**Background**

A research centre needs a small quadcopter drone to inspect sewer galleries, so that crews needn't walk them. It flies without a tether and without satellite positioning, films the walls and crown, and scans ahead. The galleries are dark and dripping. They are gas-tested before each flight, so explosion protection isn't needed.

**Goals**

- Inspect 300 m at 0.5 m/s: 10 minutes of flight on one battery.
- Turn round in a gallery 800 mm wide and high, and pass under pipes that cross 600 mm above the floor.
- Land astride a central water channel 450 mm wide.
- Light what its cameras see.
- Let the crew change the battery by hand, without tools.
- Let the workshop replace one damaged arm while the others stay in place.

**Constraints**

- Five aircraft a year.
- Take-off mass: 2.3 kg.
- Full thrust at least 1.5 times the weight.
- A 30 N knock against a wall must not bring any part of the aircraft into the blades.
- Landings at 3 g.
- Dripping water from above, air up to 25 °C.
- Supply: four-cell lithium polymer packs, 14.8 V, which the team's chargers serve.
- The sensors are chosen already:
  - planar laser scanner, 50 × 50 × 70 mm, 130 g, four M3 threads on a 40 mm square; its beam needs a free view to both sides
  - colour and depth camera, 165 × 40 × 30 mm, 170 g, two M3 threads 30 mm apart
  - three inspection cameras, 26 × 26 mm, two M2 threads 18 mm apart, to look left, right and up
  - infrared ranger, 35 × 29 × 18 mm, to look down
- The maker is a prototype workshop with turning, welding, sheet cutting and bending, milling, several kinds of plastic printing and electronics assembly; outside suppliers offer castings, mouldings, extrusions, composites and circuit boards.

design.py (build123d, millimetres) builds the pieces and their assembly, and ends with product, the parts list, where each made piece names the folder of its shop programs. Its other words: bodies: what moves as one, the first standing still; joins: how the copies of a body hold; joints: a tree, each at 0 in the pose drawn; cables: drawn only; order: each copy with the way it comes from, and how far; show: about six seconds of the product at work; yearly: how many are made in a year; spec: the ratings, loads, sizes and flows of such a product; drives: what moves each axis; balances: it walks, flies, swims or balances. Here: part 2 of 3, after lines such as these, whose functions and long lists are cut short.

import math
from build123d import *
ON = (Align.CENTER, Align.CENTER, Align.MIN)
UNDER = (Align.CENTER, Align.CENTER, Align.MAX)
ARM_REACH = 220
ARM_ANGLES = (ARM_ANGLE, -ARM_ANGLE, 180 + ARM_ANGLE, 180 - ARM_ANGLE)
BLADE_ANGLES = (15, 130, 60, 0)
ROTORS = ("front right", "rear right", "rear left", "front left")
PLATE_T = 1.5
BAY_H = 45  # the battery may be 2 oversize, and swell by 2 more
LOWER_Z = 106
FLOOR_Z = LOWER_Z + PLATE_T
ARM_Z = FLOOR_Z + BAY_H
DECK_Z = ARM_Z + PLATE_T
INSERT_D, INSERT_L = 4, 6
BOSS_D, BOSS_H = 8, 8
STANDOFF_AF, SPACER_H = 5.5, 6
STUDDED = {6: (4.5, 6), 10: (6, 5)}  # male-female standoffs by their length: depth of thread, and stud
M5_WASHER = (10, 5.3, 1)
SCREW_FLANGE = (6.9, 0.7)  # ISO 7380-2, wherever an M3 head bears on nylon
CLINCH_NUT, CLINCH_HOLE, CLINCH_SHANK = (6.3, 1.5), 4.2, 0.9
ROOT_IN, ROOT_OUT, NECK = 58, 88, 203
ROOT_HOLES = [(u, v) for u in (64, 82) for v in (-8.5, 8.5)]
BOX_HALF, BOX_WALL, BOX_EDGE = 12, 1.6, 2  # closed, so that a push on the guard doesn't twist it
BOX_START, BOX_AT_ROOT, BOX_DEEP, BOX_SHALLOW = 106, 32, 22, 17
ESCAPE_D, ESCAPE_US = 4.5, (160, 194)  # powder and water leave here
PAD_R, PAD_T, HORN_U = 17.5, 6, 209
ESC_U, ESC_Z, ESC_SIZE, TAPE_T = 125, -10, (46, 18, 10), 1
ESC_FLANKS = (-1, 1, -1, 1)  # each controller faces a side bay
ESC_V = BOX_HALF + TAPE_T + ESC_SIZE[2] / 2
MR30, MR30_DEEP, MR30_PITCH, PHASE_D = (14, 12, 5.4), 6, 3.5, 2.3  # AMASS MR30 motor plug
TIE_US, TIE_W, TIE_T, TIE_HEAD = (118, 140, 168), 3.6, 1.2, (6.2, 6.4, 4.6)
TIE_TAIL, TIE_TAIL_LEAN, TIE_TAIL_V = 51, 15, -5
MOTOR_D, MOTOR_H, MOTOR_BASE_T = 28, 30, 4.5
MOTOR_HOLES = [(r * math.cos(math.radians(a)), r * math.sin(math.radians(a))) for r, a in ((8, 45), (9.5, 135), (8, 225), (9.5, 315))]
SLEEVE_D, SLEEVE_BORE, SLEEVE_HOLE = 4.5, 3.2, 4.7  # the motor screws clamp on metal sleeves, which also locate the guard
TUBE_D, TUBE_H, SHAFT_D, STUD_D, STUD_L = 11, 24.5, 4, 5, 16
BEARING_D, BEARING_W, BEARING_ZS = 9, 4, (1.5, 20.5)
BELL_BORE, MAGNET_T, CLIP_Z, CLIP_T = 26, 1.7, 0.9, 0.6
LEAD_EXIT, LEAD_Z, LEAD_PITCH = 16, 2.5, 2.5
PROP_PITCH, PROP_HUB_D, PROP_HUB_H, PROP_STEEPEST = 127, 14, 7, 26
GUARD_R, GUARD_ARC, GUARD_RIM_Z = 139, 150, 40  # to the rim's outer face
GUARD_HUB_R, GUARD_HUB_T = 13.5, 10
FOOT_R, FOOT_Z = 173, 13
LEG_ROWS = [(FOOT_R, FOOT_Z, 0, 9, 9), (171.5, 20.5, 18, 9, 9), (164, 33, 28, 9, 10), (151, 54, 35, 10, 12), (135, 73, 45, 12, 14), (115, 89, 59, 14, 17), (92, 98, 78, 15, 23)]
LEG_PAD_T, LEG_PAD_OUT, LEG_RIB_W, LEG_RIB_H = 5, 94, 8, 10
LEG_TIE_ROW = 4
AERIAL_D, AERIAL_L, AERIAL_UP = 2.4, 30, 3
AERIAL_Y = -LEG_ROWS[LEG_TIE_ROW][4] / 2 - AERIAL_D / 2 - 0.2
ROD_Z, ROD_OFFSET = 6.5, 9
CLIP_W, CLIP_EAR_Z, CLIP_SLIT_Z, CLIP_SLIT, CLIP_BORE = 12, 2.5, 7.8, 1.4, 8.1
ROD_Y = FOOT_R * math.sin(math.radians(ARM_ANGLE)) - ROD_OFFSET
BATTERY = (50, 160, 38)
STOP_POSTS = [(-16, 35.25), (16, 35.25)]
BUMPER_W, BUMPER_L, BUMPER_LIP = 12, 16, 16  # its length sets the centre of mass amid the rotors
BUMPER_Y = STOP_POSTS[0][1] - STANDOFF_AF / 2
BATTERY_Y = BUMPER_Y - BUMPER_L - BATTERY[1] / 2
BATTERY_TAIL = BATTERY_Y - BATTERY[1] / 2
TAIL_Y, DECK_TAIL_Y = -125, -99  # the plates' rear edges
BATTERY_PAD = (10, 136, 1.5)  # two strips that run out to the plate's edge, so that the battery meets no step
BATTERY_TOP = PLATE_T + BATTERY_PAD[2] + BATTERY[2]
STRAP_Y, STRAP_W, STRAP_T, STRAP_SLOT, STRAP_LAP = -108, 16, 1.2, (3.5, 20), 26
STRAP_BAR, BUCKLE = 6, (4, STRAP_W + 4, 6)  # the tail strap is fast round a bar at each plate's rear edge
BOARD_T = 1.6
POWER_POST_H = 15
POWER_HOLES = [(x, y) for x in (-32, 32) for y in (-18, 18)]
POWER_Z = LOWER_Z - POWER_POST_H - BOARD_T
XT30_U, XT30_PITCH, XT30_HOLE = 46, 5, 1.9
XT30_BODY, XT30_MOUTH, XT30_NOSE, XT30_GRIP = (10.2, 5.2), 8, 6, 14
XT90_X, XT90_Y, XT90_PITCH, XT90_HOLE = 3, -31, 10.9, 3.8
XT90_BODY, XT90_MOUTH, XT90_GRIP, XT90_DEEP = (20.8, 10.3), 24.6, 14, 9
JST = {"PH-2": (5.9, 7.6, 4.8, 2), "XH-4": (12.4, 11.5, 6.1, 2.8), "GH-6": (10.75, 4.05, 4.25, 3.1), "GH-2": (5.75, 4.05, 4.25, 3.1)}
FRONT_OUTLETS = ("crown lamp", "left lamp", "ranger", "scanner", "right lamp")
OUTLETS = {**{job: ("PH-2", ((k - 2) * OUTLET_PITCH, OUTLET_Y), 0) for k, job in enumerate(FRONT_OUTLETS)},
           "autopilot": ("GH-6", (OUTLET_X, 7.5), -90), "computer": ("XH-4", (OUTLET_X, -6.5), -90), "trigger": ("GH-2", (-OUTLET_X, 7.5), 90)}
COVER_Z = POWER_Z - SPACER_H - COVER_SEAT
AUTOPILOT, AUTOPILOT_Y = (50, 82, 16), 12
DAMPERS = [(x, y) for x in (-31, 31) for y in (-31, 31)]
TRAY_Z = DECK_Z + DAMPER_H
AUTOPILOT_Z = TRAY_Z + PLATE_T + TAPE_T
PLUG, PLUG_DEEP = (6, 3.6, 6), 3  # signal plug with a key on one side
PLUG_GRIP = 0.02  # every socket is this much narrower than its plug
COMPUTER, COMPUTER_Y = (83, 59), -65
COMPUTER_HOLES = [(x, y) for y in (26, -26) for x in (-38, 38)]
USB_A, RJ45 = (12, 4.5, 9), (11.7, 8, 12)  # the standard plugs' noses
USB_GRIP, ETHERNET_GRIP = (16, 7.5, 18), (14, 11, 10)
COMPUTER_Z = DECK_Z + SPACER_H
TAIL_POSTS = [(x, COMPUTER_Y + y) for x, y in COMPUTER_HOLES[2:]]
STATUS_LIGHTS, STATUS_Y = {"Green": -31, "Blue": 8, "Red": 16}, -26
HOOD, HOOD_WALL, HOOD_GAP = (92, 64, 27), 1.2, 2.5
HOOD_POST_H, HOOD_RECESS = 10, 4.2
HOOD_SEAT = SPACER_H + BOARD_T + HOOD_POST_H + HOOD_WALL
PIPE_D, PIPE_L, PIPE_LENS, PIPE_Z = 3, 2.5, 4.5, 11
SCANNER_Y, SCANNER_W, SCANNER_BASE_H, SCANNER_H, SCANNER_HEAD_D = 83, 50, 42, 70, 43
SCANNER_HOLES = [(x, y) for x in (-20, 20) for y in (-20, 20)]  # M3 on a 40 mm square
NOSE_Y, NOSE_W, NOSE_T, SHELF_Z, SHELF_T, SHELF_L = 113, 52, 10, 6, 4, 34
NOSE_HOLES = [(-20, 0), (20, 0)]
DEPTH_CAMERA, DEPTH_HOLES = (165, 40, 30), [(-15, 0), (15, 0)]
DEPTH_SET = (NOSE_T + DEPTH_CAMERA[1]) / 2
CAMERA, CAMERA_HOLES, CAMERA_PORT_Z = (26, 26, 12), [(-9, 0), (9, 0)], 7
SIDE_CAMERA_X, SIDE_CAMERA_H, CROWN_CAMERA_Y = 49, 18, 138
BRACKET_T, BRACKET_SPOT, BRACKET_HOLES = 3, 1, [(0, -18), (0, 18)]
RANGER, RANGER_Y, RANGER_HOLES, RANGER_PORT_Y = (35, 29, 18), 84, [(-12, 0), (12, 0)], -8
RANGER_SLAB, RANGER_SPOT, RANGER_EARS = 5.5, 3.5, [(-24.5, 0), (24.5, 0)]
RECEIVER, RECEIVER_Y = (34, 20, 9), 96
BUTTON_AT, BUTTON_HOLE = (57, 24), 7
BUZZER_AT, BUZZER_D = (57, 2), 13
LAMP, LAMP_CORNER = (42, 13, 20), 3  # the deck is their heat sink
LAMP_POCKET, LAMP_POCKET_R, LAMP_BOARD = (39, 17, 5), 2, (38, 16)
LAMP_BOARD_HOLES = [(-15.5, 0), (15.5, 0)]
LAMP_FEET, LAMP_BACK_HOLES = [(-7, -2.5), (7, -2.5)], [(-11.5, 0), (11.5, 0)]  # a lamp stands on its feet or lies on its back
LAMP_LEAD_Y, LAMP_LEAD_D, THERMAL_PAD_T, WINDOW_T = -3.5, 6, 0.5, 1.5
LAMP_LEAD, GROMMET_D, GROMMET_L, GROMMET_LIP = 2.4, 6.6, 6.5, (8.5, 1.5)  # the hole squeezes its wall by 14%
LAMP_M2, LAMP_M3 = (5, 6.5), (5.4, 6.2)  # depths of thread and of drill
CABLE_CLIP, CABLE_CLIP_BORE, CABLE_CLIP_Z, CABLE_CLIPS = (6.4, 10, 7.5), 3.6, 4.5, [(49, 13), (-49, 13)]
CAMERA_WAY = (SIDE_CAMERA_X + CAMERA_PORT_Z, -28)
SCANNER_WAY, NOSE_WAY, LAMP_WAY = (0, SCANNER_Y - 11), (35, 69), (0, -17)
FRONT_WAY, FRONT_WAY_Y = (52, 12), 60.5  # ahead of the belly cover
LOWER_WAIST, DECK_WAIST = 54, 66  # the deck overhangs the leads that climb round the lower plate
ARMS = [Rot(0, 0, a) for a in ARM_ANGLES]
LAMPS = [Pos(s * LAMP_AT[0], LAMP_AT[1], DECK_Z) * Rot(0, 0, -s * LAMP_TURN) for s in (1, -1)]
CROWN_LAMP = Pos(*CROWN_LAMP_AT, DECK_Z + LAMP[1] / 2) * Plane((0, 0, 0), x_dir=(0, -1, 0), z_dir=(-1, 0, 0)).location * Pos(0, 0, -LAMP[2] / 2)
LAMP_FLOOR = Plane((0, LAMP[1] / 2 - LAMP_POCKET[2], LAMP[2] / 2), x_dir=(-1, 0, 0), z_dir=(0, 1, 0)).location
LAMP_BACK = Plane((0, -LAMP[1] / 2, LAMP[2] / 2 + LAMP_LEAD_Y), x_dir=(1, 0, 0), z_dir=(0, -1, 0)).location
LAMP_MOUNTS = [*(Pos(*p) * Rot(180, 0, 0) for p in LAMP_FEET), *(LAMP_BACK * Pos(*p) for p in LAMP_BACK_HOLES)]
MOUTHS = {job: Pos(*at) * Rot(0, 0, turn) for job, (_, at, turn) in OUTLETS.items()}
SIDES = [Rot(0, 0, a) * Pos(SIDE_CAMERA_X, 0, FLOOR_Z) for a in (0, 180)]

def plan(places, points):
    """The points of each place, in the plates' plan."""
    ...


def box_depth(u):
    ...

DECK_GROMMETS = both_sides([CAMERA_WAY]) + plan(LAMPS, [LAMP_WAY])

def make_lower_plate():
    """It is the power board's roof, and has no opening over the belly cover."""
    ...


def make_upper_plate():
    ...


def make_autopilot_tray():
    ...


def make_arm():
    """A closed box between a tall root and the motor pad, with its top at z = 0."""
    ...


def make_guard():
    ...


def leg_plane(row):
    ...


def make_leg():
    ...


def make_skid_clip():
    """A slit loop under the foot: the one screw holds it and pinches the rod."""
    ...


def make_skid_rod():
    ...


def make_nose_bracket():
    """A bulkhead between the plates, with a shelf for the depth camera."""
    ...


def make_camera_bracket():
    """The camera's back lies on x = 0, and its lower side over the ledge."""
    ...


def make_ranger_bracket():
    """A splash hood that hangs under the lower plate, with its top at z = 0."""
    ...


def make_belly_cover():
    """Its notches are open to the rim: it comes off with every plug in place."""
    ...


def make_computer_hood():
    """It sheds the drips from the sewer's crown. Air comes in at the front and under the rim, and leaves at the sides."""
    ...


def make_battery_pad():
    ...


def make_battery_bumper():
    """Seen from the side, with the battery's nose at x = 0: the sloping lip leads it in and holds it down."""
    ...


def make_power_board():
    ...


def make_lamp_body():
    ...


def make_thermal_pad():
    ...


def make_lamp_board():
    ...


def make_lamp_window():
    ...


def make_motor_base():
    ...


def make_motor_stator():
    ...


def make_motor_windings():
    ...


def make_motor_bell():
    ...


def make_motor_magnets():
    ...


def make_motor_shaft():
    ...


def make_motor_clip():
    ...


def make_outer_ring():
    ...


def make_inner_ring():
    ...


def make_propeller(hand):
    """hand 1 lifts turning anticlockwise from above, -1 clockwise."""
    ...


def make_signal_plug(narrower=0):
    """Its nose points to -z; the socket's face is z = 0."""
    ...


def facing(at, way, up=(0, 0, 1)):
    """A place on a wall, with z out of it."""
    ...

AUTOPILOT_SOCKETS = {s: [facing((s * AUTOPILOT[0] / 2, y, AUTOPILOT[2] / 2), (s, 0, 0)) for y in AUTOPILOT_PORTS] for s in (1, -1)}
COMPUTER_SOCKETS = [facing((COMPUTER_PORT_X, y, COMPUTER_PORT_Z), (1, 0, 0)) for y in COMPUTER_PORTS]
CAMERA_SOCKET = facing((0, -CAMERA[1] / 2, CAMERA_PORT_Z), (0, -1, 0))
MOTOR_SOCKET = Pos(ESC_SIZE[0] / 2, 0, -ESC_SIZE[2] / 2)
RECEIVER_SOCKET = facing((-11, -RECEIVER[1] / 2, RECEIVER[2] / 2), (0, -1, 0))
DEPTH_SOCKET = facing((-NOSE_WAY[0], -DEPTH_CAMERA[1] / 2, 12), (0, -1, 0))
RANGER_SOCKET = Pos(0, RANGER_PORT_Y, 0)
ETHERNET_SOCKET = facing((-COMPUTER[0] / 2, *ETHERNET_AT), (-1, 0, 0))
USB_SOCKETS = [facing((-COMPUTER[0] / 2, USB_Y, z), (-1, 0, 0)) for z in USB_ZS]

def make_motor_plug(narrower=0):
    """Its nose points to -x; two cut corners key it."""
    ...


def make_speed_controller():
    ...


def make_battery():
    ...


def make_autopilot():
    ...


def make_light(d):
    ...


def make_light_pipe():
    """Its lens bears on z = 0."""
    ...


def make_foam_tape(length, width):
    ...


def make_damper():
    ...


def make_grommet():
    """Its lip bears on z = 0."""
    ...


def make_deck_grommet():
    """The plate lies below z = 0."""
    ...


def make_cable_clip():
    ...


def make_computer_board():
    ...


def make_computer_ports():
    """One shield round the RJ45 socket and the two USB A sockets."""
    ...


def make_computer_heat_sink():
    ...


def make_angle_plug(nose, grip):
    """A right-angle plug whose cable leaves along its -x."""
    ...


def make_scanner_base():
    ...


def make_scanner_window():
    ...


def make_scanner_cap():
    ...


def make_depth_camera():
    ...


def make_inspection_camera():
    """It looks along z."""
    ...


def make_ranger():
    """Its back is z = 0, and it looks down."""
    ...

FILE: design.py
def make_receiver():
    plug = make_signal_plug(PLUG_GRIP)
    with BuildPart() as receiver:
        Box(*RECEIVER, align=ON)
        fillet(receiver.edges().filter_by(Axis.Z), 2)
        with Locations(RECEIVER_SOCKET):
            add(plug, mode=Mode.SUBTRACT)
    return receiver.part


def make_aerial():
    with BuildPart() as aerial:
        Cylinder(AERIAL_D / 2, AERIAL_L, align=UNDER)
        fillet(aerial.edges().group_by(Axis.Z)[0], 0.8)
    return aerial.part


def make_arming_button():
    with BuildPart() as button:
        Cylinder(5, 2.5, align=ON)
        Cylinder(3, 6, align=ON)
        fillet(button.edges().group_by(Axis.Z)[-1], 1.5)
        Cylinder(BUTTON_HOLE / 2, 9, align=UNDER)
    return button.part


def make_buzzer():
    with BuildPart() as buzzer:
        Cylinder(BUZZER_D / 2, 7, align=ON)
        chamfer(buzzer.edges().group_by(Axis.Z)[-1], 0.8)
        with Locations((0, 0, 7)):
            Hole(1, 3)
    return buzzer.part


def xt30_outline(shrink):
    """AMASS XT30, upright in the plane x = 0: two cut corners key the minus pole."""
    x, y = XT30_BODY[0] / 2 - shrink, XT30_BODY[1] / 2 - shrink
    with BuildSketch(Plane.YZ, mode=Mode.PRIVATE) as outline, Locations((0, XT30_BODY[1] / 2)):
        Polygon((-x, -y), (x - 1.5, -y), (x, 1.2 - y), (x, y - 1.2), (x - 1.5, y), (-x, y), align=None)
    return outline.sketch


def make_controller_socket():
    """It lies on the board, with its pins at x = 0."""
    with BuildPart() as socket:
        extrude(Pos(-2, 0, 0) * xt30_outline(0), XT30_MOUTH + 2)
        extrude(xt30_outline(0.8), XT30_MOUTH + XT30_NOSE)
        with GridLocations(0, XT30_PITCH, 1, 2):
            Cylinder(XT30_HOLE / 2 - 0.05, 3, align=UNDER)
    return socket.part


def make_controller_plug():
    with BuildPart() as plug:
        extrude(xt30_outline(0), XT30_GRIP)
        extrude(xt30_outline(0.8 + PLUG_GRIP / 2), XT30_NOSE, mode=Mode.SUBTRACT)
    return plug.part


def make_outlet_plug(kind, narrower=0):
    """The socket's mouth is y = 0, and the board z = 0; two cut corners key the nose."""
    wide, deep, high, proud = JST[kind]
    with BuildPart() as plug:
        with Locations((0, 0, high / 2)):
            Box(wide - 1.4 - narrower, deep * 0.6, high - 1.4, align=(Align.CENTER, Align.MAX, Align.CENTER))
            chamfer(plug.edges().filter_by(Axis.Y).group_by(Axis.Z)[-1], 0.6)
            Box(wide - 0.2, proud, high - 0.4, align=(Align.CENTER, Align.MIN, Align.CENTER))
    return plug.part


def make_outlet_socket(kind):
    plug = make_outlet_plug(kind, PLUG_GRIP)
    with BuildPart() as socket:
        Box(*JST[kind][:3], align=(Align.CENTER, Align.MAX, Align.MIN))
        add(plug, mode=Mode.SUBTRACT)
    return socket.part


def xt90_outline(shrink):
    """AMASS XT90, upright in the plane y = 0: two cut corners key the minus pole."""
    x, y = XT90_BODY[0] / 2 - shrink, XT90_BODY[1] / 2 - shrink
    with BuildSketch(Plane.XZ, mode=Mode.PRIVATE) as outline, Locations((0, XT90_BODY[1] / 2)):
        Polygon((-x, -y), (x - 2.5, -y), (x, 2 - y), (x, y - 2), (x - 2.5, y), (-x, y), align=None)
    return outline.sketch


def make_battery_socket():
    with BuildPart() as socket:
        extrude(Pos(0, 2, 0) * xt90_outline(0), XT90_MOUTH + 2)
        extrude(Pos(0, XT90_DEEP - XT90_MOUTH, 0) * xt90_outline(1 + PLUG_GRIP / 2), XT90_DEEP, mode=Mode.SUBTRACT)
        with GridLocations(XT90_PITCH, 0, 2, 1):
            Cylinder(XT90_HOLE / 2 - 0.05, 3, align=UNDER)
    return socket.part


def make_battery_plug():
    with BuildPart() as plug:
        extrude(xt90_outline(0), XT90_GRIP)
        extrude(xt90_outline(1), -XT90_DEEP)
    return plug.part


def strap_end():
    """A buckle, and under it the end that is laid back on the strap."""
    with BuildPart(mode=Mode.PRIVATE) as end:
        Box(*BUCKLE, align=(Align.MIN, Align.CENTER, Align.CENTER))
        Box(2 * STRAP_T, STRAP_W, STRAP_LAP, align=(Align.MIN, Align.CENTER, Align.MAX))
    return end.part


def make_girth_strap():
    """Round the battery and the lower plate, whose underside is z = 0; its end runs through the buckle and back down the right side."""
    with BuildPart() as strap:
        with BuildSketch(Plane.XZ) as room:
            Rectangle(BATTERY[0], BATTERY_TOP, align=(Align.CENTER, Align.MIN))
            fillet(room.vertices().group_by(Axis.Y)[-1], 3)
            inner = room.sketch_local
            offset(amount=STRAP_T)
            add(inner, mode=Mode.SUBTRACT)
        extrude(amount=STRAP_W / 2, both=True)
        with Locations((BATTERY[0] / 2 + STRAP_T / 2, 0, BATTERY_TOP - 6)):
            add(strap_end())
    return strap.part


def make_tail_strap():
    """The battery's rear stop, from the lower plate's underside: one half is fast to each plate, and the lower runs through the upper's buckle and back down."""
    deck, floor = PLATE_T + BAY_H, BATTERY_TOP - BATTERY[2]
    with BuildPart() as strap:
        with BuildSketch(Plane.YZ):
            with BuildLine():
                FilletPolyline((TAIL_Y, floor), (BATTERY_TAIL, floor), (BATTERY_TAIL, BATTERY_TOP), (DECK_TAIL_Y, deck - STRAP_T), radius=3)
                offset(amount=STRAP_T, side=Side.LEFT)
            make_face()
            with Locations(*((y + STRAP_BAR / 2, z + PLATE_T / 2) for y, z in ((TAIL_Y, 0), (DECK_TAIL_Y, deck)))):
                RectangleRounded(STRAP_BAR + 2 * STRAP_T, PLATE_T + 2 * STRAP_T, STRAP_T)
                Rectangle(STRAP_BAR, PLATE_T, mode=Mode.SUBTRACT)
        extrude(amount=STRAP_W / 2, both=True)
        with Locations(Pos(0, BATTERY_TAIL - STRAP_T / 2, BATTERY_TOP - 6) * Rot(0, 0, -90)):
            add(strap_end())
    return strap.part


def make_arm_tie(u, thick, high, tail=0):
    """A cable tie drawn round the arm at u, and round what lies on its left flank."""
    deep = box_depth(u - TIE_W / 2)
    with BuildPart() as tie:
        with BuildSketch(Plane.YZ) as loop:
            Polygon((-BOX_HALF, -deep), (BOX_HALF, -deep), (BOX_HALF + thick, ESC_Z - high / 2), (BOX_HALF + thick, ESC_Z + high / 2), (BOX_HALF, 0), (-BOX_HALF, 0), align=None)
            fillet(loop.vertices(), BOX_EDGE)
            inner = loop.sketch_local
            offset(amount=TIE_T)
            add(inner, mode=Mode.SUBTRACT)
        extrude(amount=TIE_W / 2, both=True)
        with Locations(Pos(0, TIE_TAIL_V, -deep - 0.3) if tail else Pos(0, -BOX_HALF - 0.1, -deep / 2) * Rot(-90, 0, 0)):
            Box(*TIE_HEAD, align=UNDER)
            if tail:
                with Locations(Pos(0, 0, -2) * Rot(0, TIE_TAIL_LEAN, 0)):
                    Box(TIE_W, TIE_T, tail, align=UNDER)
    return tie.part


def make_leg_tie():
    """Round the leg and the network aerial."""
    deep, wide = (size + 0.5 for size in LEG_ROWS[LEG_TIE_ROW][3:])
    with BuildPart() as tie:
        with BuildSketch() as loop:
            RectangleRounded(deep, wide, 3)
            with Locations((0, AERIAL_Y)):
                Circle(AERIAL_D / 2 + 0.02)
            inner = loop.sketch_local
            RectangleRounded(deep + 2 * TIE_T, wide + 2 * TIE_T, 3 + TIE_T)
            with Locations((0, AERIAL_Y)):
                Circle(AERIAL_D / 2 + TIE_T)
            add(inner, mode=Mode.SUBTRACT)
        extrude(amount=TIE_W / 2, both=True)
        with Locations(Pos(-deep / 2 - 0.8, 0) * Rot(0, 90, 0)):
            Box(*TIE_HEAD, align=UNDER)
    return tie.part


# Standard fasteners

def make_button_screw(length, flanged=False):
    with BuildPart() as screw:
        with BuildSketch(Plane.XZ):
            with BuildLine():
                Polyline((1.3, 1.65), (0, 1.65), (0, -length), (1.15, -length), (1.5, 0.35 - length), (1.5, 0), (2.85, 0), (2.85, 0.25))
                RadiusArc((2.85, 0.25), (1.3, 1.65), -3)
            make_face()
        revolve(axis=Axis.Z)
        if flanged:
            Cylinder(SCREW_FLANGE[0] / 2, SCREW_FLANGE[1], align=ON)
        with BuildSketch(Plane.XY.offset(0.6)):
            RegularPolygon(1, 6, major_radius=False)
        extrude(amount=2, mode=Mode.SUBTRACT)
    return screw.part


def make_cap_screw(d, head, key, length):
    with BuildPart() as screw:
        Cylinder(head / 2, d, align=ON)
        Cylinder(d / 2, length, align=UNDER)
        with BuildSketch(Plane.XY.offset(d * 0.45)):
            RegularPolygon(key / 2, 6, major_radius=False)
        extrude(amount=d, mode=Mode.SUBTRACT)
    return screw.part


def make_nut(d, flats, hexagon, high):
    with BuildPart() as nut:
        with BuildSketch():
            RegularPolygon(flats / 2, 6, major_radius=False)
        extrude(amount=hexagon)
        Cylinder(flats * 0.45, high, align=ON)
        Hole(d / 2)
    return nut.part


def make_clinch_nut():
    with BuildPart() as nut:
        Cylinder(CLINCH_NUT[0] / 2, CLINCH_NUT[1], align=ON)
        Cylinder(CLINCH_HOLE / 2, CLINCH_SHANK, align=UNDER)
        Hole(1.5)
    return nut.part


def make_sleeve(outside, bore, high, align=ON):
    with BuildPart() as sleeve:
        Cylinder(outside / 2, high, align=align)
        Hole(bore / 2)
    return sleeve.part


def make_standoff(length, deep, stud=0):
    with BuildPart() as standoff:
        with BuildSketch():
            RegularPolygon(STANDOFF_AF / 2, 6, major_radius=False)
        extrude(amount=length)
        with Locations((0, 0, length)):
            Cylinder(1.5, deep, align=UNDER, mode=Mode.SUBTRACT)
        if stud:
            Cylinder(1.5, stud, align=UNDER)
        else:
            Cylinder(1.5, deep, align=ON, mode=Mode.SUBTRACT)
    return standoff.part


# Places

def on(places, points, z=0, down=False):
    """Each point of each place at height z; down turns the piece over."""
    return [place * Pos(*p, z) * Rot(180 * down, 0, 0) for place in places for p in points]


HERE = [Pos()]
ARM_TOPS = [arm * Pos(0, 0, ARM_Z) for arm in ARMS]
MOTORS = [top * Pos(ARM_REACH, 0) for top in ARM_TOPS]
GUARDS = [motor * Pos(0, 0, -PAD_T - GUARD_HUB_T) for motor in MOTORS]
CONTROLLERS = [top * Pos(ESC_U, flank * (BOX_HALF + TAPE_T), ESC_Z) * Rot(90 * flank, 0, 0) for top, flank in zip(ARM_TOPS, ESC_FLANKS)]
TIES = [[top * Pos(u, 0) * Rot(0, 0, 180 * (flank < 0)) for top, flank in zip(ARM_TOPS, ESC_FLANKS)] for u in TIE_US]
PROPELLERS = [motor * Pos(0, 0, MOTOR_H) * Rot(0, 0, blade - arm) for motor, blade, arm in zip(MOTORS, BLADE_ANGLES, ARM_ANGLES)]
FEET = [Pos(x, y) * Rot(0, 0, 180 * (y < 0)) for x, y in plan(ARMS, [(FOOT_R, 0)])]
NOSE = Pos(0, NOSE_Y, FLOOR_Z)
DEPTH = NOSE * Pos(0, DEPTH_SET, SHELF_Z)
CAMERAS = [*(Pos(s * SIDE_CAMERA_X, 0, FLOOR_Z + SIDE_CAMERA_H) * Rot(0, s * 90, 0) for s in (1, -1)), Pos(0, CROWN_CAMERA_Y, DECK_Z)]
RANGER_MOUNT = Pos(0, RANGER_Y, LOWER_Z)
RANGER_PLACE = RANGER_MOUNT * Pos(0, 0, -RANGER_SLAB)
RECEIVER_PLACE = Pos(0, RECEIVER_Y, FLOOR_Z + TAPE_T)
SCANNER = Pos(0, SCANNER_Y, DECK_Z)
AUTOPILOT_PLACE = Pos(0, AUTOPILOT_Y, AUTOPILOT_Z)
COMPUTER_PLACE = Pos(0, COMPUTER_Y, COMPUTER_Z)
HOOD_PLACE = Pos(0, COMPUTER_Y, DECK_Z)
PIPES = {colour: HOOD_PLACE * facing((x, -HOOD[1] / 2, PIPE_Z), (0, -1, 0)) for colour, x in STATUS_LIGHTS.items()}
POWER_TOP = Pos(0, 0, POWER_Z + BOARD_T)
OUTLET_PLACES = {job: POWER_TOP * mouth for job, mouth in MOUTHS.items()}
XT30S = [POWER_TOP * arm * Pos(XT30_U, 0) for arm in ARMS]
XT90_PLUG = POWER_TOP * Pos(XT90_X, XT90_Y - XT90_MOUTH)
LAMP_FLOORS = [lamp * LAMP_FLOOR for lamp in (*LAMPS, CROWN_LAMP)]
LEG_TIE = ARMS[1] * leg_plane(LEG_ROWS[LEG_TIE_ROW]).location
AERIAL = LEG_TIE * Pos(0, AERIAL_Y, AERIAL_UP)
RIGHT = {job: AUTOPILOT_PLACE * AUTOPILOT_SOCKETS[1][k] for job, k in (("serial", 0), ("rear", 1), ("buzzer", 2), ("power", 3), ("button", 4), ("front", 5))}
LEFT = {job: AUTOPILOT_PLACE * AUTOPILOT_SOCKETS[-1][k] for job, k in (("rear", 1), ("receiver", 2), ("ranger", 3), ("trigger", 4), ("front", 5))}
HEADERS = dict(zip(("crown", "serial", "side", "power"), (COMPUTER_PLACE * socket for socket in COMPUTER_SOCKETS)))

if __name__ == "__main__":
    arm, guard, leg, clip, rod = make_arm(), make_guard(), make_leg(), make_skid_clip(), make_skid_rod()
    base, stator, windings, bell = make_motor_base(), make_motor_stator(), make_motor_windings(), make_motor_bell()
    magnets, shaft, shaft_clip, outer_ring, inner_ring = make_motor_magnets(), make_motor_shaft(), make_motor_clip(), make_outer_ring(), make_inner_ring()
    anticlockwise, clockwise, controller = make_propeller(1), make_propeller(-1), make_speed_controller()
    inner_tie, outer_tie = (make_arm_tie(u, TAPE_T + ESC_SIZE[2], ESC_SIZE[1]) for u in TIE_US[:2])
    lead_tie, aerial_tie = (make_arm_tie(TIE_US[2], PHASE_D + 0.3, MR30[1], tail) for tail in (0, TIE_TAIL))
    lamp, thermal_pad, lamp_board, window = make_lamp_body(), make_thermal_pad(), make_lamp_board(), make_lamp_window()
    camera, camera_bracket, damper, pilot_light, pipe = make_inspection_camera(), make_camera_bracket(), make_damper(), make_light(3.5), make_light_pipe()
    pad, bumper, ph_socket, ph_plug = make_battery_pad(), make_battery_bumper(), make_outlet_socket("PH-2"), make_outlet_plug("PH-2")
    plug, xt30_socket, xt30_plug, usb_plug = make_signal_plug(), make_controller_socket(), make_controller_plug(), make_angle_plug(USB_A, USB_GRIP)
    m3x6, m3x8, m2x6 = make_button_screw(6), make_button_screw(8), make_cap_screw(2, 3.8, 1.5, 6)
    flanged_m3x6, m3x12, m3x16, m3x20 = (make_button_screw(length, flanged=True) for length in (6, 12, 16, 20))
    insert, m5_washer, sleeve = make_sleeve(INSERT_D, 3, INSERT_L, UNDER), make_sleeve(*M5_WASHER), make_sleeve(SLEEVE_D, SLEEVE_BORE, GUARD_HUB_T + PAD_T)
    clinch_nut, m5_nut = make_clinch_nut(), make_nut(5, 8, 4.7, 6.2)
    post, board_post = make_standoff(BAY_H, 8), make_standoff(POWER_POST_H, POWER_POST_H / 2)
    spacer, hood_post = (make_standoff(length, *STUDDED[length]) for length in (SPACER_H, HOOD_POST_H))
    tape, grommet, deck_grommet, cable_clip, motor_plug = make_foam_tape(44, 14), make_grommet(), make_deck_grommet(), make_cable_clip(), make_motor_plug()
    assembly = Compound(children=[
        Pos(0, 0, LOWER_Z) * make_lower_plate(),  # Lower plate-1
        Pos(0, 0, ARM_Z) * make_upper_plate(),  # Upper plate-1
        *[place * arm for place in ARM_TOPS],  # Arm
        *[place * insert for place in on(ARM_TOPS, ROOT_HOLES) + on(ARM_TOPS, ROOT_HOLES, -BAY_H, True)],  # Arm insert
        *[place * m3x8 for place in on(ARMS, ROOT_HOLES, DECK_Z)],  # Arm screw, thread lock
        *[place * guard for place in (GUARDS[0], GUARDS[3])],  # Front guard
        *[place * guard for place in (GUARDS[1], GUARDS[2])],  # Rear guard
        *[place * base for place in MOTORS],  # Motor base
        *[place * stator for place in MOTORS],  # Motor stator
        *[place * windings for place in MOTORS],  # Motor windings
        *[place * bell for place in MOTORS],  # Motor bell
        *[place * magnets for place in MOTORS],  # Motor magnets
        *[place * shaft for place in MOTORS],  # Motor shaft
        *[place * Pos(0, 0, CLIP_Z) * shaft_clip for place in MOTORS],  # Motor shaft clip
        *[place * Pos(0, 0, z) * outer_ring for z in BEARING_ZS for place in MOTORS],  # Motor bearing outer ring
        *[place * Pos(0, 0, z) * inner_ring for z in BEARING_ZS for place in MOTORS],  # Motor bearing inner ring
        *[place * sleeve for place in on(GUARDS, MOTOR_HOLES)],  # Motor screw sleeve
        *[place * m3x20 for place in on(GUARDS, MOTOR_HOLES, 0, True)],  # Motor screw, thread lock
        *[place * anticlockwise for place in PROPELLERS[0::2]],  # Anticlockwise propeller
        *[place * clockwise for place in PROPELLERS[1::2]],  # Clockwise propeller
        *[place * Pos(0, 0, PROP_HUB_H) * m5_washer for place in PROPELLERS],  # Propeller washer
        *[place * Pos(0, 0, PROP_HUB_H + M5_WASHER[2]) * m5_nut for place in PROPELLERS],  # Propeller nut
        *[place * tape for place in CONTROLLERS],  # Controller tape
        *[place * controller for place in CONTROLLERS],  # Speed controller
        *[place * MOTOR_SOCKET * motor_plug for place in CONTROLLERS],  # Motor plug
        *[place * inner_tie for place in TIES[0]],  # Inner cable tie
        *[place * outer_tie for place in TIES[1]],  # Outer cable tie
        *[place * lead_tie for place in TIES[2][:3]],  # Lead cable tie
        TIES[2][3] * aerial_tie,  # Aerial cable tie-1
        *[place * leg for place in ARMS],  # Leg
        *[place * m3x12 for place in on(ARMS, ROOT_HOLES, LOWER_Z - LEG_PAD_T, True)],  # Leg screw, thread lock
        AERIAL * make_aerial(),  # Network aerial-1
        LEG_TIE * make_leg_tie(),  # Leg cable tie-1
        *[place * insert for place in on(FEET, [(0, 0)], FOOT_Z, True)],  # Foot insert
        *[place * clip for place in FEET],  # Skid clip
        *[place * m3x16 for place in on(FEET, [(0, 0)], CLIP_EAR_Z, True)],  # Clip screw, thread lock
        *[Pos(0, y, ROD_Z) * rod for y in (ROD_Y, -ROD_Y)],  # Skid rod
        *[place * post for place in on(HERE, STOP_POSTS + TAIL_POSTS, FLOOR_Z)],  # Plate standoff
        *[place * m3x8 for place in on(HERE, STOP_POSTS + TAIL_POSTS, LOWER_Z, True) + on(HERE, STOP_POSTS, DECK_Z)],  # Standoff screw, thread lock
        *[Pos(x, TAIL_Y + BATTERY_PAD[1] / 2, FLOOR_Z) * pad for x, _ in STOP_POSTS],  # Battery pad
        *[Pos(x - BUMPER_W / 2, BUMPER_Y - BUMPER_L, FLOOR_Z) * Plane.YZ.location * bumper for x, _ in STOP_POSTS],  # Battery bumper
        Pos(0, BATTERY_Y, FLOOR_Z + BATTERY_PAD[2]) * make_battery(),  # Battery-1
        Pos(0, STRAP_Y, LOWER_Z) * make_girth_strap(),  # Battery strap-1
        Pos(0, 0, LOWER_Z) * make_tail_strap(),  # Battery tail strap-1
        XT90_PLUG * make_battery_plug(),  # Battery plug-1
        Pos(0, 0, POWER_Z) * make_power_board(),  # Power board-1
        POWER_TOP * Pos(XT90_X, XT90_Y) * make_battery_socket(),  # Battery socket-1
        *[place * xt30_socket for place in XT30S],  # Controller socket
        *[place * Pos(XT30_MOUTH, 0) * xt30_plug for place in XT30S],  # Controller plug
        *[OUTLET_PLACES[job] * ph_socket for job in FRONT_OUTLETS],  # Payload outlet socket
        *[OUTLET_PLACES[job] * ph_plug for job in FRONT_OUTLETS],  # Payload outlet plug
        OUTLET_PLACES["autopilot"] * make_outlet_socket("GH-6"),  # Autopilot outlet socket-1
        OUTLET_PLACES["autopilot"] * make_outlet_plug("GH-6"),  # Autopilot outlet plug-1
        OUTLET_PLACES["computer"] * make_outlet_socket("XH-4"),  # Computer outlet socket-1
        OUTLET_PLACES["computer"] * make_outlet_plug("XH-4"),  # Computer outlet plug-1
        OUTLET_PLACES["trigger"] * make_outlet_socket("GH-2"),  # Trigger socket-1
        OUTLET_PLACES["trigger"] * make_outlet_plug("GH-2"),  # Trigger plug-1
        *[place * board_post for place in on([POWER_TOP], POWER_HOLES)],  # Board standoff
        *[place * m3x8 for place in on(HERE, POWER_HOLES, FLOOR_Z)],  # Board standoff screw, thread lock
        *[place * spacer for place in on(HERE, POWER_HOLES, POWER_Z, True)],  # Cover standoff
        Pos(0, 0, COVER_Z) * make_belly_cover(),  # Belly cover-1
        *[place * flanged_m3x6 for place in on(HERE, POWER_HOLES, COVER_Z, True)],  # Cover screw, nylon patch
        NOSE * make_nose_bracket(),  # Nose bracket-1
        *[place * insert for place in on([NOSE], NOSE_HOLES, BAY_H) + on([NOSE], NOSE_HOLES, 0, True)],  # Nose insert
        *[place * m3x8 for place in on([NOSE], NOSE_HOLES, BAY_H + PLATE_T) + on([NOSE], NOSE_HOLES, -PLATE_T, True)],  # Nose screw, thread lock
        DEPTH * make_depth_camera(),  # Depth camera-1
        *[place * m3x12 for place in on([DEPTH], DEPTH_HOLES, -BOSS_H, True)],  # Depth camera screw, nylon patch
        *[place * camera_bracket for place in SIDES],  # Camera bracket
        *[place * insert for place in on(SIDES, BRACKET_HOLES, 0, True)],  # Bracket insert
        *[place * m3x8 for place in on(SIDES, BRACKET_HOLES, -PLATE_T, True)],  # Bracket screw, thread lock
        *[place * camera for place in CAMERAS],  # Inspection camera
        *[place * m2x6 for place in on(CAMERAS[:2], CAMERA_HOLES, BRACKET_SPOT - BRACKET_T, True) + on(CAMERAS[2:], CAMERA_HOLES, -PLATE_T, True)],  # Camera screw, nylon patch
        RANGER_MOUNT * make_ranger_bracket(),  # Ranger bracket-1
        *[place * clinch_nut for place in on([RANGER_MOUNT], RANGER_EARS, PLATE_T)],  # Ranger nut
        *[place * m3x12 for place in on([RANGER_MOUNT], RANGER_EARS, -BOSS_H, True)],  # Ranger bracket screw, thread lock
        RANGER_PLACE * make_ranger(),  # Infrared ranger-1
        *[place * m2x6 for place in on([RANGER_MOUNT], RANGER_HOLES, -RANGER_SPOT)],  # Ranger screw, nylon patch
        Pos(0, RECEIVER_Y, FLOOR_Z) * make_foam_tape(30, 16),  # Receiver tape-1
        RECEIVER_PLACE * make_receiver(),  # Radio receiver-1
        SCANNER * make_scanner_base(),  # Laser scanner-1
        SCANNER * Pos(0, 0, SCANNER_BASE_H) * make_scanner_window(),  # Laser scanner window-1
        SCANNER * Pos(0, 0, SCANNER_H) * make_scanner_cap(),  # Laser scanner cap-1
        *[place * m3x8 for place in on([SCANNER], SCANNER_HOLES, -PLATE_T, True)],  # Scanner screw, thread lock
        *[place * lamp for place in (*LAMPS, CROWN_LAMP)],  # Lamp body
        *[place * Pos(0, LAMP_LEAD_Y, LAMP_POCKET[2] - LAMP[1]) * grommet for place in LAMP_FLOORS],  # Lamp grommet
        *[place * thermal_pad for place in LAMP_FLOORS],  # Thermal pad
        *[place * Pos(0, 0, THERMAL_PAD_T) * lamp_board for place in LAMP_FLOORS],  # Lamp board
        *[place * m2x6 for place in on(LAMP_FLOORS, LAMP_BOARD_HOLES, THERMAL_PAD_T + BOARD_T)],  # Lamp board screw, nylon patch
        *[place * Pos(0, 0, LAMP_POCKET[2]) * window for place in LAMP_FLOORS],  # Lamp window
        *[place * m3x6 for place in on(LAMPS, LAMP_FEET, -PLATE_T, True) + on([CROWN_LAMP * LAMP_BACK], LAMP_BACK_HOLES, PLATE_T)],  # Lamp screw, thread lock
        *[place * damper for place in on([Pos(0, AUTOPILOT_Y)], DAMPERS, DECK_Z)],  # Damper
        *[place * deck_grommet for place in on(HERE, DECK_GROMMETS, DECK_Z)],  # Deck grommet
        *[place * cable_clip for place in on(HERE, CABLE_CLIPS, DECK_Z)],  # Cable clip
        Pos(0, AUTOPILOT_Y, TRAY_Z) * make_autopilot_tray(),  # Autopilot tray-1
        *[AUTOPILOT_PLACE * Pos(0, y, -TAPE_T) * tape for y in (-26, 26)],  # Autopilot tape
        AUTOPILOT_PLACE * make_autopilot(),  # Autopilot-1
        AUTOPILOT_PLACE * Pos(0, 4, AUTOPILOT[2]) * make_light(9),  # Autopilot LED-1
        Pos(*BUTTON_AT, DECK_Z) * make_arming_button(),  # Arming button-1
        Pos(*BUTTON_AT, ARM_Z) * Rot(180, 0, 0) * make_nut(BUTTON_HOLE, 10, 2, 2),  # Arming button nut-1
        Pos(*BUZZER_AT, ARM_Z) * Rot(180, 0, 0) * make_buzzer(),  # Buzzer-1
        *[place * spacer for place in on([COMPUTER_PLACE], COMPUTER_HOLES, -SPACER_H)],  # Computer standoff
        *[place * clinch_nut for place in on([COMPUTER_PLACE], COMPUTER_HOLES[:2], -SPACER_H - PLATE_T, True)],  # Computer standoff nut
        COMPUTER_PLACE * make_computer_board(),  # Computer-1
        COMPUTER_PLACE * make_computer_ports(),  # Computer ports-1
        COMPUTER_PLACE * make_computer_heat_sink(),  # Computer heat sink-1
        COMPUTER_PLACE * Pos(STATUS_LIGHTS["Green"], STATUS_Y, BOARD_T) * pilot_light,  # Green LED-1
        COMPUTER_PLACE * Pos(STATUS_LIGHTS["Blue"], STATUS_Y, BOARD_T) * make_light(5),  # Blue LED-1
        COMPUTER_PLACE * Pos(STATUS_LIGHTS["Red"], STATUS_Y, BOARD_T) * pilot_light,  # Red LED-1
        *[place * hood_post for place in on([COMPUTER_PLACE], COMPUTER_HOLES, BOARD_T)],  # Hood standoff
        HOOD_PLACE * make_computer_hood(),  # Computer hood-1
        PIPES["Green"] * pipe,  # Green light pipe-1
        PIPES["Blue"] * pipe,  # Blue light pipe-1
        PIPES["Red"] * pipe,  # Red light pipe-1
        *[place * flanged_m3x6 for place in on([HOOD_PLACE], COMPUTER_HOLES, HOOD_SEAT)],  # Hood screw, nylon patch
        *[COMPUTER_PLACE * place * usb_plug for place in USB_SOCKETS],  # USB plug

        COMPUTER_PLACE * ETHERNET_SOCKET * make_angle_plug(RJ45, ETHERNET_GRIP),  # Ethernet plug-1
        HEADERS["power"] * plug,  # Computer supply plug-1
        *[HEADERS[job] * plug for job in ("crown", "serial", "side")],  # Computer plug
        *[place * plug for place in (*RIGHT.values(), *LEFT.values())],  # Autopilot plug
        *[place * CAMERA_SOCKET * plug for place in CAMERAS],  # Camera plug
        DEPTH * DEPTH_SOCKET * plug,  # Depth camera plug-1
        RANGER_PLACE * RANGER_SOCKET * plug,  # Ranger plug-1
        RECEIVER_PLACE * RECEIVER_SOCKET * plug,  # Receiver plug-1
    ])

# Cables

BEND = 3.3  # radius, in diameters
DIP = 4  # each lead sags as it leaves the belly cover, so that water drips off it outside
SIDE_WAY = (LOWER_WAIST + 3.5, 28)  # round the lower plate's edge


def spot(place, x=0, y=0, z=0):
    return (place * Pos(x, y, z)).position


def tail(socket):
    """Where a signal plug's lead leaves it."""
    return spot(socket, z=PLUG[2] - PLUG_DEEP)


def lead(d, colour, *corners):
    """A cable along the straights between the corners, with round bends."""
    points = [Vector(c) for c in corners]
    ways = [(b - a).normalized() for a, b in zip(points, points[1:])]
    through = [(points[0], ways[0])]
    for corner, into, out in zip(points[1:], ways, ways[1:]):
        short = BEND * d * math.tan(math.radians(into.get_angle(out)) / 2)
        through += [(corner - into * short, into), (corner + out * short, out)]
    through.append((points[-1], ways[-1]))
    return {"d": d, "finish": f"{colour} rubber", "through": [["frame", [round(v, 2) for v in p], [round(v, 3) for v in w]] for p, w in through]}


def over(point, z):
    return Vector(Vector(point).X, Vector(point).Y, z)


def to_autopilot(socket, x, z):
    """From height z in a side bay, up through the upper plate and into a socket."""
    end = tail(socket)
    return [(x, end.Y, z), (x, end.Y, end.Z), end]


def through_clip(k, *ys):
    return [(CABLE_CLIPS[k][0], y, DECK_Z + CABLE_CLIP_Z) for y in ys]


def outlet(job):
    """Where a lead leaves its plug on the power board."""
    high, proud = JST[OUTLETS[job][0]][2:]
    return spot(OUTLET_PLACES[job], 0, proud, high / 2)


def from_front(job, z):
    """Out of the belly cover, and up through the lower plate to height z."""
    start = outlet(job)
    return [start, (start.X, FRONT_WAY_Y + 2, start.Z - DIP), (start.X, FRONT_WAY_Y + 2, z)]


def from_side(job, z):
    """Out of the belly cover, and up round the lower plate's edge to height z."""
    start = outlet(job)
    x, y = math.copysign(SIDE_WAY[0], start.X), math.copysign(SIDE_WAY[1], start.Y)
    return [start, (x, start.Y, start.Z - DIP), (x, y, start.Z - DIP - 2), (x, y, z)]


def arm_leads(top, flank, socket):
    """Supply and signal in to one speed controller, and three phases out to its motor."""
    along = lambda *points: [spot(top, u, flank * v, z) for u, v, z in points]
    start, end = ESC_U - ESC_SIZE[0] / 2, ESC_U + ESC_SIZE[0] / 2 + MR30[0] - MR30_DEEP
    plug, low = XT30_U + XT30_MOUTH + XT30_GRIP, POWER_Z + BOARD_T + XT30_BODY[1] / 2 - ARM_Z
    wide, tight, leads = ESC_V + 4.5, BOX_HALF + PHASE_D / 2 + 0.1, []
    for colour, pole in (("red", -1), ("black", 1)):
        v, u, z = flank * pole * XT30_PITCH / 2, plug + 11 - 2 * flank * pole, ESC_Z - 2 + 2 * flank * pole
        leads.append(lead(2.6, colour, *along((plug, v, low), (u, v, low), (u, wide, low - DIP), (u, wide, z), (start, ESC_V + 1, z))))
    for k in (-1, 0, 1):
        z, climb, v = ESC_Z + k * MR30_PITCH, TIE_US[2] + 6 - 1.5 * k, -k * LEAD_PITCH
        crest = climb + 0.8 * (LEAD_Z - z)
        leads.append(lead(PHASE_D, "black", *along((end, ESC_V, z), (end + 3, ESC_V, z), (TIE_US[2] - 3, tight, z), (climb, tight, z), (crest, tight, LEAD_Z),
                                                   (crest + tight - v, v, LEAD_Z), (ARM_REACH - LEAD_EXIT, v, LEAD_Z))))
    signal = along((start, ESC_V, -5), (ROOT_IN - 2, ESC_V - 2, -5))
    return [*leads, lead(1.5, "white", *signal, *to_autopilot(socket, math.copysign(37, tail(socket).X), ARM_Z - 5))]


def battery_lead(colour, x, y):
    start, z = Vector(-BATTERY[0] / 2, y, FLOOR_Z + 20), POWER_Z + BOARD_T + XT90_BODY[1] / 2 - DIP - 2  # it hangs below its plug
    end = spot(XT90_PLUG, x, -XT90_GRIP, XT90_BODY[1] / 2)
    return lead(4, colour, start, start + (-17, 0, 0), over(start + (-17, 0, 0), z), (end.X, y + 30, z), end)


def side_camera_lead(camera, *from_computer):
    end, last = tail(camera * CAMERA_SOCKET), Vector(from_computer[-1])
    return lead(2.4, "black", *from_computer, (last.X, CAMERA_WAY[1], last.Z), (last.X, CAMERA_WAY[1], end.Z), end)


def lamp_lead(job, floor, *between):
    """From the lamp's board, down through the deck and to its outlet."""
    back = spot(floor, 0, LAMP_LEAD_Y, LAMP_WAY[1] + LAMP_POCKET[2] - LAMP[1] / 2)
    down = [] if back.Z < ARM_Z else [back]
    return lead(LAMP_LEAD, "black", *from_front(job, 143), *between, over(back, 143), *down, spot(floor, 0, LAMP_LEAD_Y, THERMAL_PAD_T))


def board_to_autopilot(d, job, socket):
    x = math.copysign(38, outlet(job).X)
    return lead(d, "black", *from_side(job, 121), (x, 24, 121), *to_autopilot(socket, x, 150))


usb = [spot(COMPUTER_PLACE * socket, -USB_GRIP[0] / 2, 0, USB_GRIP[2] - 3.5) for socket in USB_SOCKETS]
ethernet = spot(COMPUTER_PLACE * ETHERNET_SOCKET, -ETHERNET_GRIP[0] / 2, 0, ETHERNET_GRIP[2] / 2 + 2)
header = {job: tail(socket) for job, socket in HEADERS.items()}
ranger_plug, receiver_plug, crown_plug = tail(RANGER_PLACE * RANGER_SOCKET), tail(RECEIVER_PLACE * RECEIVER_SOCKET), tail(CAMERAS[2] * CAMERA_SOCKET)
depth_port = tail(DEPTH * DEPTH_SOCKET)
button_foot, buzzer_side = Vector(*BUTTON_AT, DECK_Z - 9), Vector(BUZZER_AT[0] - BUZZER_D / 2, BUZZER_AT[1], ARM_Z - 5)
CORES = (("red", Vector(0, 1.3, 0)), ("black", Vector()), ("white", Vector(0, -1.3, 0)))

# Rails:
#   14.8 V, 38 A in hover and 68 A for seconds at full power: battery, 12 AWG, XT90 (the isolator), the shunts on the power board, XT30,
#     16 AWG to each 30 A speed controller. As on all multirotors, the motors' feed has no fuse
#   5 V, 1 A from a converter on a 2 A fuse of its own: autopilot, which feeds receiver, arming button and buzzer;
#     the lead is that of a six-pole Pixhawk power port: 5 V, 5 V, amperes, volts, ground, ground
#   5 V, 4 A from a converter behind the payload's 7 A fuse: computer, which feeds the depth camera and the three inspection cameras by USB
#   12 V, 1.5 A from a converter behind the same fuse, with a 1 A fuse at each outlet: laser scanner (data by Ethernet), infrared ranger
#     (data by I2C to the autopilot) and three lamps, which an auxiliary output of the autopilot switches by the trigger lead
# Each motor has three 18 AWG phases and an MR30 plug in its speed controller, and that has a signal lead from the autopilot. There are no brakes or encoders.
# The arming button and the transmitter's kill switch cut all four motor signals.
# The battery has no cut-out, which would drop the aircraft: the autopilot warns and lands at 3.5 V a cell, and the converters run on down to 5 V.
CABLES = [
    *(cable for arm in zip(ARM_TOPS, ESC_FLANKS, (RIGHT["front"], RIGHT["rear"], LEFT["rear"], LEFT["front"])) for cable in arm_leads(*arm)),
    battery_lead("red", -XT90_PITCH / 2, BATTERY_Y - 64),
    battery_lead("black", XT90_PITCH / 2, BATTERY_Y - 69),
    board_to_autopilot(2.6, "autopilot", RIGHT["power"]),
    board_to_autopilot(1.5, "trigger", LEFT["trigger"]),
    lead(2.6, "black", *from_side("computer", header["power"].Z), (SIDE_WAY[0], header["power"].Y, header["power"].Z), header["power"]),
    lead(1.5, "black", header["serial"], header["serial"] + (13, 0, 0), tail(RIGHT["serial"]) + (23, 0, 0), tail(RIGHT["serial"])),
    lead(2.4, "black", header["crown"], header["crown"] + (10, 0, 0), (48, -34, header["crown"].Z), *through_clip(0, -14, 46), (28, 66, 158.5), (28, 113, crown_plug.Z), (0, 113, crown_plug.Z), crown_plug),
    side_camera_lead(CAMERAS[0], header["side"], header["side"] + (16.5, 0, 0)),
    side_camera_lead(CAMERAS[1], usb[0]),
    lead(3.5, "black", usb[1], usb[1] + (0, 27, 0), *through_clip(1, -12, 42), (-NOSE_WAY[0], 56, 159), (-NOSE_WAY[0], NOSE_WAY[1] + 4, 159),
         (-NOSE_WAY[0], NOSE_WAY[1] + 4, depth_port.Z), depth_port),
    lead(3.5, "black", ethernet, (ethernet.X, 66, ethernet.Z), (-SCANNER_W / 2, 66, ethernet.Z)),
    lead(2.4, "black", *from_front("scanner", 125), (*SCANNER_WAY, 143), (*SCANNER_WAY, DECK_Z)),
    lead(1.5, "black", *from_front("ranger", 118), over(ranger_plug + (1, 0, 0), 118), ranger_plug + (1, 0, 0)),
    lead(1.5, "black", ranger_plug - (1, 0, 0), over(ranger_plug - (1, 0, 0), 132), (-21, 66, 132), (-21, 46, 132), (-35, 28, 132), *to_autopilot(LEFT["ranger"], -35, 132)),
    lead(1.5, "black", receiver_plug, receiver_plug - (0, 7, 0), (-23, 64, 120), (-23, 48, 128), (-41, 28, 128), *to_autopilot(LEFT["receiver"], -41, 128)),
    *(lead(1.2, colour, *(aside + p for p in (button_foot, over(button_foot, 140), *to_autopilot(RIGHT["button"], 42, 140)))) for colour, aside in CORES),
    *(lead(1.2, colour, *(aside + p for p in (buzzer_side, *to_autopilot(RIGHT["buzzer"], 41, buzzer_side.Z)))) for colour, aside in CORES[:2]),
    lamp_lead("right lamp", LAMP_FLOORS[0]),
    lamp_lead("left lamp", LAMP_FLOORS[1]),
    lamp_lead("crown lamp", LAMP_FLOORS[2], (-27, 44, 143)),
    lead(1.1, "white", spot(RECEIVER_PLACE, -RECEIVER[0] / 2, 0, 5), spot(RECEIVER_PLACE, -26, 0, 5),
         *(spot(ARM_TOPS[3], *p) for p in ((70, -30, -26), (70, 0, -22), (BOX_START, 0, -12), (ESCAPE_US[0], 0, -12), (ESCAPE_US[0], 0, -28), (TIE_US[2] - 6, -3.8, -43), (TIE_US[2] - 12, -3.8, -66)))),
    lead(1.1, "black", spot(COMPUTER_PLACE, 33, -21, 3), spot(COMPUTER_PLACE, 51, -21, 3), (51, -88, 104), spot(AERIAL, 0, -2, 24), spot(AERIAL, z=8), spot(AERIAL)),
]


# Pieces

def made(folder, material, finish):
    return {"folder": folder, "material": material, "finish": finish}


def unit(name, material, finish, grams, **more):
    return {"bought": name, "material": material, "finish": finish, "grams": grams, **more}


def standard(name):
    return {"bought": name, "finish": "stainless steel"}


def tapped(d, pitch, points, z0, z1, male=False):
    return [{"male": male, "d": d, "pitch": pitch, "from": [x, y, z0], "to": [x, y, z1]} for x, y in points]


def standoff(length, deep, grams):
    return unit(f"hexagon standoff M3 x {length}, female-female, 5.5 across flats, aluminium", ALLOY, "black anodised", grams,
                threads=tapped(3, 0.5, [(0, 0)], 0, deep) + tapped(3, 0.5, [(0, 0)], length, length - deep))


def studded_standoff(length, grams):
    """Its stud takes thread lock."""
    deep, stud = STUDDED[length]
    return unit(f"male-female standoff M3 x {length} + {stud}, aluminium", ALLOY, "black anodised", grams,
                threads=tapped(3, 0.5, [(0, 0)], -0.75, -stud, True) + tapped(3, 0.5, [(0, 0)], length, length - deep))


def flanged_screw(length, grams):
    return unit(f"flanged button head screw ISO 7380-2, M3 x {length}", "stainless steel 304", "stainless steel", grams, threads=tapped(3, 0.5, [(0, 0)], 0, -length, True))


def cable_tie(finish="black plastic"):
    return unit("cable tie 3.6 x 200, nylon, 180 N", "pa66", finish, 0.5, flexible=True)


def some(name, *numbers):
    return [f"{name}-{k}" for k in numbers]


def run(name, first, last):
    return some(name, *range(first, last + 1))


def put(copies, way=None, travel=20):
    return {"put": copies, "from": [round(v, 4) for v in way], "travel": travel} if way else {"put": copies}


def plugged(copy, way, travel, then=(0, 0, -20)):
    """A plug that is drawn out of its socket, and then away."""
    return {"put": [copy], "path": [[round(v * travel, 4) for v in way], [round(v, 4) for v in then]]}


def heading(place, x=0, y=0, z=0):
    return tuple(spot(place, x, y, z) - place.position)


def tied(copy):
    return {"put": [copy], "in_place": "tied"}


def group(name, *steps):
    return {"group": name, "steps": list(steps)}


def fixed_parts(k):
    return [f"Motor base-{k}", f"Motor stator-{k}", f"Motor windings-{k}", *some("Motor bearing outer ring", k, k + 4)]


def turning_parts(k):
    return [f"Motor bell-{k}", f"Motor magnets-{k}", f"Motor shaft-{k}", f"Motor shaft clip-{k}", *some("Motor bearing inner ring", k, k + 4)]


UP, DOWN, AHEAD, BEHIND, STARBOARD, PORT = (0, 0, 1), (0, 0, -1), (0, 1, 0), (0, -1, 0), (1, 0, 0), (-1, 0, 0)
FOUR = (1, 2, 3, 4)
GUARD_COPIES = ("Front guard-1", "Rear guard-1", "Rear guard-2", "Front guard-2")
PROPELLER_COPIES = ("Anticlockwise propeller-1", "Clockwise propeller-1", "Anticlockwise propeller-2", "Clockwise propeller-2")
LEAD_TIES = (*run("Lead cable tie", 1, 3), "Aerial cable tie-1")
LAMP_WAYS = [heading(floor, z=1) for floor in LAMP_FLOORS]
FLANK_WAYS = [heading(place, z=-1) for place in CONTROLLERS]
OUTLET_COPIES = dict(zip(OUTLETS, (*(f"Payload outlet {{}}-{k}" for k in range(1, 6)), "Autopilot outlet {}-1", "Computer outlet {}-1", "Trigger {}-1")))
SOCKET_COPIES = ["Battery socket-1", *run("Controller socket", 1, 4), *(name.format("socket") for name in OUTLET_COPIES.values())]
MOTOR = "brushless outrunner motor 2216, 800 KV, 250 W, shaft M5"
SCANNER_UNIT = "planar laser scanner, 270 degrees, 10 m, 12 V 2 W, Ethernet"
AUTOPILOT_UNIT = "autopilot with gyroscopes, accelerometers, compass and barometer, 5 V 2 W"
COMPUTER_UNIT = "single-board computer with wireless network and fan-cooled heat sink, conformally coated, 5 V 12 W"
BUTTON_UNIT = "arming push button 7 mm, momentary, lit, 5 V"
PLUG_WHITE = "#d8d4c8 plastic"
SIGNAL_PLUG = unit("keyed signal plug, JST GH", "pa66", PLUG_WHITE, 0.2)
LIGHT_COLOURS = {"Green": "#6fe04a plastic", "Blue": "#1e8bff plastic", "Red": "#ff2a4a plastic"}
ALLOY, BLACK, PALE = "aluminium 6061-T6", "#17171a plastic", "#e4dfd0 plastic"
RIM_END = GUARDS[3] * Rot(0, 0, 2 - GUARD_ARC / 2)
SPIN = (1, -1, 1, -1)


def spin(*turns):
    return {f"{name} rotor": 360 * n * way for name, n, way in zip(ROTORS, turns, SPIN)}


product = {
    "name": "Sewer inspection quadcopter drone",
    "yearly": 5,
    "pieces": {
        "Lower plate": made("lower_plate", ALLOY, "black anodised"),
        "Upper plate": made("upper_plate", ALLOY, "black anodised"),
        "Autopilot tray": made("autopilot_tray", ALLOY, "black anodised"),
        "Arm": made("arm", "PA12", BLACK),
        "Front guard": made("guard", "PA12", "#e5301f plastic"),
        "Rear guard": made("guard", "PA12", BLACK),
        "Leg": made("leg", "PA12", PALE),
        "Skid clip": made("skid_clip", "PA12", PALE),
        "Skid rod": unit("roll-wrapped carbon tube 8 x 6, cut to 570", "carbon fibre", BLACK, 19.5),
        "Nose bracket": made("nose_bracket", "PA12", BLACK),
        "Camera bracket": made("camera_bracket", "PA12", BLACK),
        "Ranger bracket": made("ranger_bracket", "PA12", BLACK),
        "Belly cover": made("belly_cover", "PA12", BLACK),
        "Computer hood": made("computer_hood", "PA12", BLACK),
        "Battery pad": made("battery_pad", "rubber EPDM", "black rubber"),
        "Battery bumper": made("battery_bumper", "foam", "black foam"),
        "Power board": made("power_board", "FR4", "black"),
        "Lamp body": {**made("lamp_body", ALLOY, "black anodised"), "threads": [
            *({"male": False, "d": 3, "pitch": 0.5, "from": list(spot(mount)), "to": list(spot(mount, z=-LAMP_M3[0]))} for mount in LAMP_MOUNTS),
            *({"male": False, "d": 2, "pitch": 0.4, "from": list(spot(LAMP_FLOOR, x, y)), "to": list(spot(LAMP_FLOOR, x, y, -LAMP_M2[0]))} for x, y in LAMP_BOARD_HOLES)]},
        "Thermal pad": made("thermal_pad", "silicone", "grey rubber"),
        "Lamp board": made("lamp_board", "FR4", "white"),
        "Lamp window": made("lamp_window", "acrylic", "clear"),
        "Motor base": unit(MOTOR, "aluminium 7075", "black anodised", 8, threads=tapped(3, 0.5, MOTOR_HOLES, 0, MOTOR_BASE_T)),
        "Motor stator": unit(MOTOR, "electrical steel", "steel", 17),
        "Motor windings": unit(MOTOR, "copper", "copper", 12),
        "Motor bell": unit(MOTOR, "aluminium and steel", "#4c4e54 paint", 14, threads=tapped(STUD_D, 0.8, [(0, 0)], MOTOR_H, MOTOR_H + STUD_L, True)),
        "Motor magnets": unit(MOTOR, "neodymium", "nickel", 12),
        "Motor shaft": unit(MOTOR, "stainless steel 420", "stainless steel", 2.7),
        "Motor shaft clip": unit(MOTOR, "stainless spring steel 301", "stainless steel", 0.1),
        "Motor bearing outer ring": unit(MOTOR, "stainless steel 420", "stainless steel", 0.7),
        "Motor bearing inner ring": unit(MOTOR, "stainless steel 420", "stainless steel", 0.3),
        "Anticlockwise propeller": unit("propeller 9.4 x 5 inch, two blades, anticlockwise", "PA6-GF30", PALE, 12),
        "Clockwise propeller": unit("propeller 9.4 x 5 inch, two blades, clockwise", "PA6-GF30", PALE, 12),
        "Speed controller": unit("brushless speed controller 30 A, 2 to 4 cells, coated and sleeved, with MR30 socket", "FR4", BLACK, 25),
        "Battery": unit("lithium polymer battery 4S, 14.8 V, 8 Ah, 12 C, with balance lead", "lithium polymer", "#26232e plastic", 660),
        "Battery strap": unit("hook-and-loop battery strap 16 x 220, with buckle", "fabric", "black fabric", 4.5, flexible=True),
        "Battery tail strap": unit("two-part hook-and-loop cinch strap 16 x 200, with buckle", "fabric", "black fabric", 4, flexible=True),
        "Battery plug": unit("XT90 plug, 40 A lasting, 90 A peak", "pa66", BLACK, 8),
        "Battery socket": unit("XT90PW board socket, 40 A lasting, 90 A peak", "pa66", BLACK, 8),
        "Motor plug": unit("MR30 plug, three poles, 15 A lasting, 30 A peak", "pa66", BLACK, 1.5),
        "Controller plug": unit("XT30U plug, 15 A lasting, 30 A peak", "pa66", "yellow plastic", 1),
        "Controller socket": unit("XT30PW right-angle board socket, 15 A lasting, 30 A peak", "pa66", "yellow plastic", 1.3),
        "Payload outlet socket": unit("side-entry board socket JST S2B-PH-K, 2 A", "pa66", PLUG_WHITE, 0.2),
        "Payload outlet plug": unit("keyed plug JST PHR-2, 2 A", "pa66", PLUG_WHITE, 0.1),
        "Autopilot outlet socket": unit("side-entry board socket JST SM06B-GHS, 1 A a pole", "pa66", PLUG_WHITE, 0.2),
        "Autopilot outlet plug": unit("keyed latching plug JST GHR-06V, 1 A a pole", "pa66", PLUG_WHITE, 0.2),
        "Computer outlet socket": unit("side-entry board socket JST S4B-XH-A, 3 A a pole", "pa66", PLUG_WHITE, 0.6),
        "Computer outlet plug": unit("keyed plug JST XHP-4, 3 A a pole", "pa66", PLUG_WHITE, 0.4),
        "Trigger socket": unit("side-entry board socket JST SM02B-GHS", "pa66", PLUG_WHITE, 0.1),
        "Trigger plug": unit("keyed latching plug JST GHR-02V", "pa66", PLUG_WHITE, 0.1),
        "Autopilot": unit(AUTOPILOT_UNIT, "ABS", BLACK, 38),
        "Autopilot LED": unit(AUTOPILOT_UNIT, "PC", "#1e6bff plastic", 0.2),
        **dict.fromkeys(("Autopilot tape", "Controller tape"), unit("double-sided foam tape 1 mm, 14 wide", "foam", "grey foam", 0.3)),
        "Receiver tape": unit("double-sided foam tape 1 mm, 16 wide", "foam", "grey foam", 0.2),
        "Damper": unit("push-through damping ball 10 x 6", "silicone", "black rubber", 0.6),
        "Deck grommet": unit("rubber grommet for a 12 mm hole, 12 x 8, 1.5 mm panel", "rubber", "black rubber", 0.95, flexible=True),
        "Cable clip": unit("self-adhesive cable clip for 2 to 3.5 mm", "pa66", BLACK, 0.4),
        "Lamp grommet": unit("sleeved cable grommet for a 6 mm hole", "rubber EPDM", "black rubber", 0.3),
        "Computer": unit(COMPUTER_UNIT, "FR4", "#1a1a26 plastic", 38),
        "Computer ports": unit(COMPUTER_UNIT, "steel", "nickel", 12),
        "Computer heat sink": unit(COMPUTER_UNIT, "aluminium 6063-T6", "black anodised", 24),
        **{f"{colour} LED": unit(COMPUTER_UNIT, "PC", finish, 0.05) for colour, finish in LIGHT_COLOURS.items()},
        **{f"{colour} light pipe": unit(f"panel light pipe 3 x 2.5, {colour.lower()} lens", "PC", finish, 0.05) for colour, finish in LIGHT_COLOURS.items()},
        "Laser scanner": unit(SCANNER_UNIT, "aluminium", "#23253a paint", 108, threads=tapped(3, 0.5, SCANNER_HOLES, 0, 7)),
